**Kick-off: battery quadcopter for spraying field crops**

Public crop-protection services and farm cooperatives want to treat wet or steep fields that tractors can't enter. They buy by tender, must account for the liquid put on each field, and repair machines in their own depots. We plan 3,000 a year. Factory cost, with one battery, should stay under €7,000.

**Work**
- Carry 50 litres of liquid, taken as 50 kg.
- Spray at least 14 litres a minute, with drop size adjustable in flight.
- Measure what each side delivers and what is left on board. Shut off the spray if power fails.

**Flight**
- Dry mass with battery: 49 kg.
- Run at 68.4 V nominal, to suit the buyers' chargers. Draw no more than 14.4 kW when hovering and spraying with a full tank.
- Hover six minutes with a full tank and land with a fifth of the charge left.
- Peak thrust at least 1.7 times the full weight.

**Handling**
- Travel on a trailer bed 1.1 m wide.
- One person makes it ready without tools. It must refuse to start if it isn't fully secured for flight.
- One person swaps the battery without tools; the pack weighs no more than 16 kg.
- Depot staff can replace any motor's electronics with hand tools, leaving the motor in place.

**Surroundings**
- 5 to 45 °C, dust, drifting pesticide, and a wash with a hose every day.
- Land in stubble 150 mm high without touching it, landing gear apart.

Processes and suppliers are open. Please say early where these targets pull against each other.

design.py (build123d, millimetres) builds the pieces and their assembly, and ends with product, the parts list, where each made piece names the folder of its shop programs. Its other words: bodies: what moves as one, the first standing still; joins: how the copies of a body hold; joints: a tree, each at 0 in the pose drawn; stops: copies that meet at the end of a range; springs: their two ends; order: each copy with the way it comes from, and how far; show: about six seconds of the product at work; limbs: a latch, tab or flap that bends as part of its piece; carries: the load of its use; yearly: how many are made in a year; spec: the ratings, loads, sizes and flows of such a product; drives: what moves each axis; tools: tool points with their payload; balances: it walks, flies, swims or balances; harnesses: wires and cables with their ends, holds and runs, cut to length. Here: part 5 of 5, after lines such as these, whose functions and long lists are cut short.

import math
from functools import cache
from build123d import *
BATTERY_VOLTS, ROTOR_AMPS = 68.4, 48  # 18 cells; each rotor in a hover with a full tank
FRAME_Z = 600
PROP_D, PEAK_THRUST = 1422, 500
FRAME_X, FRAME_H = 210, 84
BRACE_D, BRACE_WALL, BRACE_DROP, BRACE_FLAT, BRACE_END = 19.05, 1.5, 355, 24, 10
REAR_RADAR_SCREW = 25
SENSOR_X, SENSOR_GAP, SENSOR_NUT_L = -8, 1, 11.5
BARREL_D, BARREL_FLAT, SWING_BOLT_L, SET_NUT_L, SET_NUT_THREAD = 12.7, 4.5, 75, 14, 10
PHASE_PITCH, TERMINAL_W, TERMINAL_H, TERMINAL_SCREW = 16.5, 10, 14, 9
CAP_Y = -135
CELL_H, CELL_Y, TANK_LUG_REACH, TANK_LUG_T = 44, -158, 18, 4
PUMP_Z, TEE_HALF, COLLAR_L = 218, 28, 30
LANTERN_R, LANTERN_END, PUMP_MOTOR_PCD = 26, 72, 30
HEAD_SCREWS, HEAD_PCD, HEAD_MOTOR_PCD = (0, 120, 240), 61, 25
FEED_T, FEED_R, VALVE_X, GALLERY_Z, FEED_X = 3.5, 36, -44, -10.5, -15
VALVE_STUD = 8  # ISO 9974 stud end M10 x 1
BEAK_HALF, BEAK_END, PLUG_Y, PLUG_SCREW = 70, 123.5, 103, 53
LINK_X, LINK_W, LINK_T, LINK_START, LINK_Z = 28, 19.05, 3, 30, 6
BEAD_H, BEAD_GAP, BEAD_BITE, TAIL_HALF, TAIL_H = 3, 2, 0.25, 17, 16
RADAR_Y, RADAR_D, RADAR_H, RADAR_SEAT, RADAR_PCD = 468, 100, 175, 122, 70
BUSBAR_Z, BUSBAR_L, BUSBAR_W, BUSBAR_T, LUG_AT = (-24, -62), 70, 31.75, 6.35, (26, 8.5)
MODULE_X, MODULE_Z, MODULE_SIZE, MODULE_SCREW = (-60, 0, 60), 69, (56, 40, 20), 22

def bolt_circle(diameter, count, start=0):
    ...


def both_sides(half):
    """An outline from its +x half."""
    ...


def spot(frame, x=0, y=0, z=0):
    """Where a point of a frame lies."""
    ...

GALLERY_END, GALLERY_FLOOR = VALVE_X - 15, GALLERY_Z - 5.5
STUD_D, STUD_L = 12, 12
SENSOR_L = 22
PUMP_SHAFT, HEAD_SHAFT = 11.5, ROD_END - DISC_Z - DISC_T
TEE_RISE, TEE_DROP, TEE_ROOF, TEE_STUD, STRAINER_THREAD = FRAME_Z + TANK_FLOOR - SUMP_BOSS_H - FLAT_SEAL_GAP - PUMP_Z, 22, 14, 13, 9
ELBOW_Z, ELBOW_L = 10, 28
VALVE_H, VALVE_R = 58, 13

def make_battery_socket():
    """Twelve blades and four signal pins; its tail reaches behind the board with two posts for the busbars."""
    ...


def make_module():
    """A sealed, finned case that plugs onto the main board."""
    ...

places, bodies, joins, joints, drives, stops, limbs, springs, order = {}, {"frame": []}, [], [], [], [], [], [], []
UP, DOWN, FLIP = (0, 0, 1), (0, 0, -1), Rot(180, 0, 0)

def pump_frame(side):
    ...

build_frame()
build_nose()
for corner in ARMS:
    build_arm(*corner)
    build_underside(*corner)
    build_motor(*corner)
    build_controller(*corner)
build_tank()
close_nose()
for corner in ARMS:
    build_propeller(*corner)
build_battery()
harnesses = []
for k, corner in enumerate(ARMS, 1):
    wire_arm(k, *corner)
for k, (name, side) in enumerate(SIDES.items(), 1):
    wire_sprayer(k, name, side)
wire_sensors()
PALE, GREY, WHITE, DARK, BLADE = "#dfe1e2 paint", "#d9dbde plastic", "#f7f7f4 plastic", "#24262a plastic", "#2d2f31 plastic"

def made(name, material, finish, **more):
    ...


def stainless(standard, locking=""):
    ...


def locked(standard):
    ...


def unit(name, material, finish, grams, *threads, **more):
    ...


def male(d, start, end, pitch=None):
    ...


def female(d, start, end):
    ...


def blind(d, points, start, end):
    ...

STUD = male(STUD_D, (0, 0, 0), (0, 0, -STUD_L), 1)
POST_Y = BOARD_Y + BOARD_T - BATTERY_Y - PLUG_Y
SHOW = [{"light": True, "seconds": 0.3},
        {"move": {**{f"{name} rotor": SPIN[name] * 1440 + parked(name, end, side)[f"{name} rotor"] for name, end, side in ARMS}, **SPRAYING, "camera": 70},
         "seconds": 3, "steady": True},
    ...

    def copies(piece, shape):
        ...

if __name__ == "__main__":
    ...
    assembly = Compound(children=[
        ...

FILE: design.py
        *copies("Battery socket", make_battery_socket()),  # Battery socket
        *copies("Radio module", make_module()),  # Radio module
        *copies("Avionics module", make_module()),  # Avionics module
        *copies("Spray module", make_module()),  # Spray module
    ])

product = {
    "name": "Crop-spraying quadcopter, 50 litres",
    "yearly": 3000,
    "pieces": {
        **made("Right side beam", "aluminium 6063-T6", PALE),
        **made("Left side beam", "aluminium 6063-T6", PALE),
        **made("Front crossbeam", "aluminium A380", PALE),
        **made("Rear crossbeam", "aluminium A380", PALE),
        **made("Front belly plate", "aluminium 5052-H32", PALE),
        **made("Rear belly plate", "aluminium 5052-H32", PALE),
        **made("Middle beam", "aluminium 6061-T6", "aluminium"),
        **made("Cell bracket", "aluminium 6061-T6", "aluminium"),
        **made("Cable duct", "PA6", DARK),
        **made("Leg socket", "aluminium A380", PALE),
        **made("Landing frame", "aluminium 6061-T6", PALE),
        **made("Brace", "aluminium 6061-T6", PALE),
        **made("Leg clamp", "PA6-GF30", GREY),
        **made("Skid pad", "rubber EPDM", "black rubber"),
        **made("Hinge fork", "aluminium A380", PALE),
        **made("Hinge tongue", "aluminium A380", PALE),
        **made("Hinge pin", "stainless steel 304", "stainless steel"),
        **made("Latch lever", "aluminium A380", "nickel"),
        **made("Latch barrel", "stainless steel 420", "stainless steel"),
        **made("Latch catch", "stainless spring steel 301", "stainless steel", flexible=True),
        **made("Arm rest", "TPU", GREY),
        **made("Front cable seal", "rubber EPDM", "black rubber"),
        **made("Rear cable seal", "rubber EPDM", "black rubber"),
        **made("Motor base", "aluminium A380", PALE),
        **made("Controller lid", "aluminium A380", PALE),
        **made("Lid gasket", "foam", "black rubber"),
        **made("Controller board", "FR4", "green plastic"),
        **made("Stator carrier", "aluminium A380", "aluminium"),
        **made("Bell", "aluminium 6061-T6", "aluminium"),
        **made("Yoke", "mild steel S235", "zinc steel"),
        **made("Rotor shaft", "stainless steel 420", "stainless steel"),
        **made("Bearing cover", "aluminium 5052-H32", "aluminium"),
        **made("Cooling cover", "PA6-GF30", GREY),
        **made("Propeller clamp", "aluminium 7075-T6", "aluminium"),
        **made("CCW blade", "PA6-CF30", BLADE),
        **made("CW blade", "PA6-CF30", BLADE),
        **made("CCW blade core", "PA6-CF30", BLADE),
        **made("CW blade core", "PA6-CF30", BLADE),
        **made("Tank", "HDPE", WHITE),
        **made("Tank cap", "PP", WHITE),
        **made("Tank lug", "HDPE", WHITE),
        **made("Meter pad", "HDPE", WHITE),
        **made("Sump plate", "HDPE", WHITE),
        **made("Volute", "PP-GF30", DARK),
        **made("Pump cup", "PP-GF30", DARK),
        **made("Impeller", "PP-GF30", DARK, set=True),
        **made("Drive hub", "aluminium 6061-T6", "aluminium"),
        **made("Pump housing", "PP-GF30", DARK),
        **made("Pump hanger", "aluminium 5052-H32", "black paint"),
        **made("Atomizer rod", "PA6-GF30", GREY),
        **made("Feed plate", "aluminium A380", "black paint"),
        **made("Atomizer disc", "acetal (POM)", DARK),
        **made("Battery case", "PC-ABS V0", GREY),
        **made("Battery lid", "PC-ABS V0", GREY),
        **made("Battery handle", "PA6-GF30", GREY),
        **made("Battery guide", "PA6-GF30", GREY),
        **made("Battery link", "copper", "copper"),
        **made("Nose shell", "ASA", GREY),
        **made("Nose tray", "ASA", GREY),
        **made("Nose hatch", "ASA", GREY),
        **made("Hatch gasket", "foam", "black rubber"),
        **made("Loom seal", "rubber EPDM", "black rubber"),
        **made("Board bracket", "PA6-GF30 V0", DARK),
        **made("Main board", "FR4", "green plastic"),
        **made("Busbar", "copper", "copper"),
        "Screw M4x10": locked("ISO4762 M4x10"),
        "Screw M4x12": locked("ISO4762 M4x12"),
        "Screw M4x25": locked("ISO4762 M4x25"),
        "Screw M5x14": locked("ISO4762 M5x14"),
        "Screw M5x20": locked("ISO4762 M5x20"),
        "Screw M5x40": locked("ISO4762 M5x40"),
        "Screw M5x45": locked("ISO4762 M5x45"),
        "Screw M6x12": locked("ISO4762 M6x12"),
        "Screw M6x14": locked("ISO4762 M6x14"),
        "Screw M6x16": locked("ISO4762 M6x16"),
        "Screw M6x35": locked("ISO4762 M6x35"),
        "Screw M8x45": locked("ISO4762 M8x45"),
        "Button screw M3x6": locked("ISO7380 M3x6"),
        "Button screw M3x8": locked("ISO7380 M3x8"),
        "Button screw M4x10": locked("ISO7380 M4x10"),
        "Button screw M5x8": locked("ISO7380 M5x8"),
        "Lug screw": locked("ISO7380 M5x6"),
        "Tapping screw": stainless("TAPPING 3.5x13"),
        "Long tapping screw": stainless("TAPPING 3.5x16"),
        "Clamp screw": stainless("TAPPING 4.8x19"),
        "Board screw": stainless("TAPPING 2.9x9.5"),
        "Set screw M3x8": locked("ISO4026 M3x8"),
        "Gallery plug": stainless("ISO4026 M6x6", " with thread sealant"),
        "Locknut M4": stainless("ISO10511 M4"),
        "Locknut M5": stainless("ISO7040 M5"),
        "Locknut M8": stainless("ISO7040 M8"),
        "Stud nut": stainless("ISO4035 M12x1"),
        "O ring": {"bought": "ORING 60x2"},
        "Bearing outer ring": {"bought": "BEARING 6004"},
        "Bearing inner ring": {"bought": "BEARING 6004"},
        "Washer M8": unit("thick washer 8.4x17x3", "stainless steel 304", "stainless steel", 4),
        "Washer M6": unit("wide washer 6.4x20x1.5", "stainless steel 304", "stainless steel", 3),
        "Circlip": unit("circlip DIN 471 20x1.2", "spring steel", "blackened steel", 2),
        "Wave spring": unit("wave washer 20x27, free height 1.8", "spring steel", "blackened steel", 1),
        "Latch pin": unit("grooved pin ISO 8745 6x30", "stainless steel 303", "stainless steel", 7),
        "Beam pin": unit("grooved pin ISO 8740 10x14", "stainless steel 303", "stainless steel", 8),
        "Latch springs": unit("four disc springs DIN 6796 6.4x14x1.5 in series, free height 8", "stainless spring steel 301", "stainless steel", 6),
        "Kick spring": unit("torsion spring, wire 1.1, 4 coils, preloaded 60 degrees to 0.15 N m", "stainless spring steel 301", "stainless steel", 1),
        "Sensor nut": unit("sleeve nut M8x1, 12 across flats", "PA6", DARK, 1, {**female(8, (0, 0, 0), (0, 0, SENSOR_NUT_L)), "pitch": 1}),
        "Terminal": unit("right-angle board terminal M5, 130 A", "brass C360", "tin", 10, female(5, (TERMINAL_W / 2, 0, TERMINAL_SCREW), (-TERMINAL_W / 2, 0, TERMINAL_SCREW))),
        "Lug sleeve": unit("spacer sleeve 6.4x9x4", "stainless steel 304", "stainless steel", 1),
        "Hinge bush": unit("flanged plain bush 14x16x10", "phosphor bronze", "bronze", 6),
        "Brace spacer": unit("flanged spacer sleeve 4.2x6.4x19", "stainless steel 304", "stainless steel", 3),
        "Swing bolt": unit("swing bolt DIN 444 M6x75", "stainless steel 304", "stainless steel", 21, male(6, (SWING_BOLT_L - 18, 0, 0), (SWING_BOLT_L, 0, 0))),
        "Setting nut": unit("hexagon socket nut M6, 10 across, with locking patch", "stainless steel 304", "stainless steel", 5, female(6, (0, 0, 0), (0, 0, SET_NUT_THREAD))),
        "Hose grommet": unit("membrane grommet 32 EPDM IP67, pierced for a hose and a lead", "rubber EPDM", "black rubber", 4),
        "Blind grommet": unit("blind grommet 32 EPDM", "rubber EPDM", "black rubber", 4),
        "Lead grommet": unit("membrane grommet 16 EPDM IP67", "rubber EPDM", "black rubber", 1),
        "Loom grommet": unit("open grommet 32 EPDM", "rubber EPDM", "black rubber", 2),
        "Vent membrane": unit("membrane vent 10 on a self-adhesive polyester carrier, IP67", "PET", WHITE, 0.1),
        "Nose vent": unit("membrane vent 40 on a self-adhesive polyester carrier, IP67, 90 litres a minute at 70 mbar", "PET", WHITE, 0.5),
        "Shell gasket": unit(f"two-part PU gasket foam, free height {BEAD_H}, dispensed on the shell", "foam", "black rubber", 3),
        "Tray gasket": unit(f"two-part PU gasket foam, free height {BEAD_H}, dispensed on the tray", "foam", "black rubber", 3),
        "Blade sleeve": unit("ground spacer sleeve 8x12x20", "stainless steel 304", "stainless steel", 10),
        "Disc spring": unit("disc spring DIN 2093 C 25x12.2x0.7, free height 1.6", "stainless spring steel 301", "stainless steel", 2),
        "Blade washer": unit("PTFE-faced thrust washer 12x42x1", "aluminium", WHITE, 3),
        "Right arm tube": unit("CFRP tube 50x45, 352 long, drilled right", "CFRP", PALE, 205),
        "Left arm tube": unit("CFRP tube 50x45, 352 long, drilled left", "CFRP", PALE, 205),
        "Lock sensor": unit("flush inductive sensor M8x1, 22 long with side lead, NPN 12 V, 2 mm on all metals", "stainless steel 304", "stainless steel", 6, male(8, (0, 0, 0), (0, 0, -SENSOR_L), 1)),
        "Stator": unit("frameless brushless motor 144x20, 36 slots 42 poles, 40 rpm/V, 80 V 4 kW, twice that for 10 s", "copper", "copper", 980),
        "Magnet ring": unit("frameless brushless motor 144x20, 36 slots 42 poles, 40 rpm/V, 80 V 4 kW, twice that for 10 s", "NdFeB", "nickel", 189),
        "Heat pad": unit("adhesive thermal pad 42x50x1.5", "silicone", "blue plastic", 9),
        "Pump motor": unit("sealed brushless motor 42 with CAN driver, 80 V 130 W", "aluminium", "black paint", 200, *blind(3, bolt_circle(PUMP_MOTOR_PCD, 2, 90), 0, -7)),
        "Pump shaft": unit("sealed brushless motor 42 with CAN driver, 80 V 130 W", "stainless steel 420", "stainless steel", 9),
        "Atomizer motor": unit("sealed brushless motor 42x54 with CAN driver, 80 V 450 W", "aluminium", "black paint", 235, *blind(3, bolt_circle(HEAD_MOTOR_PCD, 2, 90), 0, -7)),
        "Atomizer shaft": unit("sealed brushless motor 42x54 with CAN driver, 80 V 450 W", "stainless steel 420", "stainless steel", 11, female(3, (0, 0, HEAD_SHAFT), (0, 0, HEAD_SHAFT - 8))),
        "Drive magnet": unit("magnetic coupling 0.4 N m, inner ring encapsulated", "NdFeB", "nickel", 55),
        "Impeller magnet": unit("magnetic coupling 0.4 N m, inner ring encapsulated", "NdFeB", DARK, 36),
        "Ceramic pin": unit("alumina pump shaft 6x38 with thrust head", "ceramic", WHITE, 5),
        "Carbon bush": unit("flanged carbon-graphite plain bush 6x9x29", "graphite", DARK, 2),
        "Tee": unit("strainer tee M20x1.5 PP with swivel stud", "PP", DARK, 30, male(20, (0, 0, TEE_RISE), (0, 0, TEE_RISE + TEE_STUD)),
                    female(30, (0, 0, -TEE_DROP), (0, 0, STRAINER_THREAD + 2 - TEE_DROP)), *(female(20, (s * TEE_HALF, 0, 0), (s * 15, 0, 0)) for s in (1, -1))),
        "Pump collar": unit("swivel union M20x1.5 PP with FKM seals", "PP", DARK, 16, male(20, (0, 0, 0), (0, 0, 11)), male(20, (0, 0, -COLLAR_L), (0, 0, -COLLAR_L - 11))),
        "Elbow": unit("swivel elbow fitting M12x1.5 with FKM seal and nut for hose 14x10", "PP", DARK, 7, male(12, (0, 0, 0), (0, 0, -9))),
        "Outlet strainer": unit("strainer cartridge M30x1.5 with stainless mesh and FKM seal", "PP", DARK, 18, male(30, (0, 0, 0), (0, 0, STRAINER_THREAD))),
        "Outlet gasket": unit("flat gasket 20x29x2 FKM", "rubber FKM", "black rubber", 1),
        "Filler strainer": unit("mesh basket strainer 104", "stainless steel 316", "stainless steel", 45),
        "Sealing washer": unit("flat gasket 12x22x2 FKM", "rubber FKM", "black rubber", 1),
        "Cap gasket": unit("closed-cell EPDM foam gasket 129x143x6", "foam", "black rubber", 3),
        "Cap vent": unit("tank breather valve M12", "PP", WHITE, 22, STUD),
        "Valve": unit("coaxial solenoid valve, normally closed, 12 V 3 W, stainless stud with FKM seal, for hose 14x10", "PP", DARK, 60, male(10, (0, 0, 0), (0, 0, -VALVE_STUD))),
        "Flow meter": unit("two-channel electromagnetic flow meter 12 V 1 W", "PP", DARK, 150),
        "Spray hub": unit("CAN hub IP67 with M8 and M12 sockets and load cell inputs", "PA6", DARK, 110),
        "Load cell": unit("S-beam load cell 100 kg M6", "aluminium", "aluminium", 45, female(6, (0, 0, 0), (0, 0, 10.5)), female(6, (0, 0, CELL_H), (0, 0, CELL_H - 10.5))),
        "Level switch": unit("two-electrode level sensor M12x1.5", "PP", WHITE, 10, male(STUD_D, (0, 0, 0), (0, 0, -STUD_L))),
        "Satellite antenna": unit("BeiDou and GPS RTK helix antenna", "ASA", GREY, 35, STUD),
        "Link antenna": unit("link antenna 2.4 and 5.8 GHz", "ASA", DARK, 16, STUD),
        "Spotlight": unit("LED spot lamp 12 V 5 W", "aluminium", "black paint", 45, STUD),
        "Vision camera": unit("obstacle camera 12 V 1.5 W", "ASA", GREY, 28, STUD),
        "Camera yoke": unit("pilot camera with tilt servo motor, 12 V 3 W", "PA6", DARK, 55, STUD),
        "Camera head": unit("pilot camera with tilt servo motor, 12 V 3 W", "PA6", DARK, 45),
        "Front radar": unit("phased-array radar IP67, 12 V 10 W", "ASA", GREY, 480, *blind(4, bolt_circle(RADAR_PCD, 4, 45), 0, 10)),
        "Rear radar": unit("rear radar IP67, 12 V 4 W", "ASA", WHITE, 140, *blind(4, both_sides([(REAR_RADAR_SCREW, 0)]), BRACE_D / 2, BRACE_D / 2 + 7)),
        "Arm lamp": unit("LED position lamp 12 V 1 W", "PC", WHITE, 22),
        "Cell": unit("lithium polymer pouch cell 3.8 V 30 Ah, 10C, 20C for 10 s", "aluminium", "aluminium", 660),
        "Cell pad": unit("flame-retardant PU compression foam 22x80x230", "foam", "black rubber", 40),
        "Battery manager": unit("BMS 18S 300 A, 600 A for 10 s, with CAN: protection, thermistors, fuse, precharge and main switch", "FR4", "green plastic", 400,
                                *blind(5, both_sides([(LINK_X, LINK_START)]), LINK_Z, LINK_Z - 13)),
        "Power button": unit("sealed push button M12, 3.3 V signal", "PC", GREY, 6, STUD),
        "Battery plug": unit("battery connector 360 A, 600 A for 10 s, 12 receptacles and 4 signal contacts", "PA6", DARK, 130, *blind(5, both_sides([(LINK_X, 0)]), LINK_Z, LINK_Z - 13), *blind(3, both_sides([(PLUG_SCREW, -4)]), 0, LINK_Z)),
        "Battery socket": unit("battery connector 360 A, 600 A for 10 s, 12 blades and 4 signal pins, angled posts", "PA6", DARK, 290, *(female(6, (0, POST_Y, z - FRAME_H / 2), (0, POST_Y - 14, z - FRAME_H / 2)) for z in BUSBAR_Z)),
        "Radio module": unit("radio link module 12 V 4 W", "aluminium", "aluminium", 60, *blind(3, both_sides([(MODULE_SCREW, 0)]), 0, 8)),
        "Avionics module": unit("flight computer module with two IMUs, compass, barometer and RTK receiver, 12 V 5 W", "aluminium", "aluminium", 60, *blind(3, both_sides([(MODULE_SCREW, 0)]), 0, 8)),
        "Spray module": unit("spray control module 12 V 2 W", "aluminium", "aluminium", 60, *blind(3, both_sides([(MODULE_SCREW, 0)]), 0, 8)),
    },
    "bodies": bodies,
    "joins": joins,
    "joints": joints,
    "stops": stops,
    "limbs": limbs,
    "springs": springs,
    "drives": drives,
    "tools": [{"on": "Tank-1", "at": (0, CAP_Y + 80, FRAME_Z - 70), "payload_kg": 50}],
    "balances": True,
    "harnesses": harnesses,
    "order": order,
    "show": SHOW,
    "carries": [{"on": ["Tank-1"], "newtons": 490}],
    "spec": {"grams": 49000, "volts": BATTERY_VOLTS, "watts": 14400,
             "loads": [{"on": f"Motor base-{k}", "newtons": PEAK_THRUST, "way": UP, "at": places["Motor base"][k - 1].position} for k in (1, 3)],
             "flows": [{"of": "water", "bar": 1, "in": spot(pump_frame(1), z=2 - COLLAR_L), "out": spot(places["Elbow"][0], ELBOW_L - 2, 0, ELBOW_Z), "bore": 6},
                       {"of": "water", "bar": 1, "in": spot(places["Valve"][0], z=VALVE_H - 2), "out": spot(places["Feed plate"][0], FEED_X, 0, GALLERY_FLOOR + 1), "bore": 4}]},
}
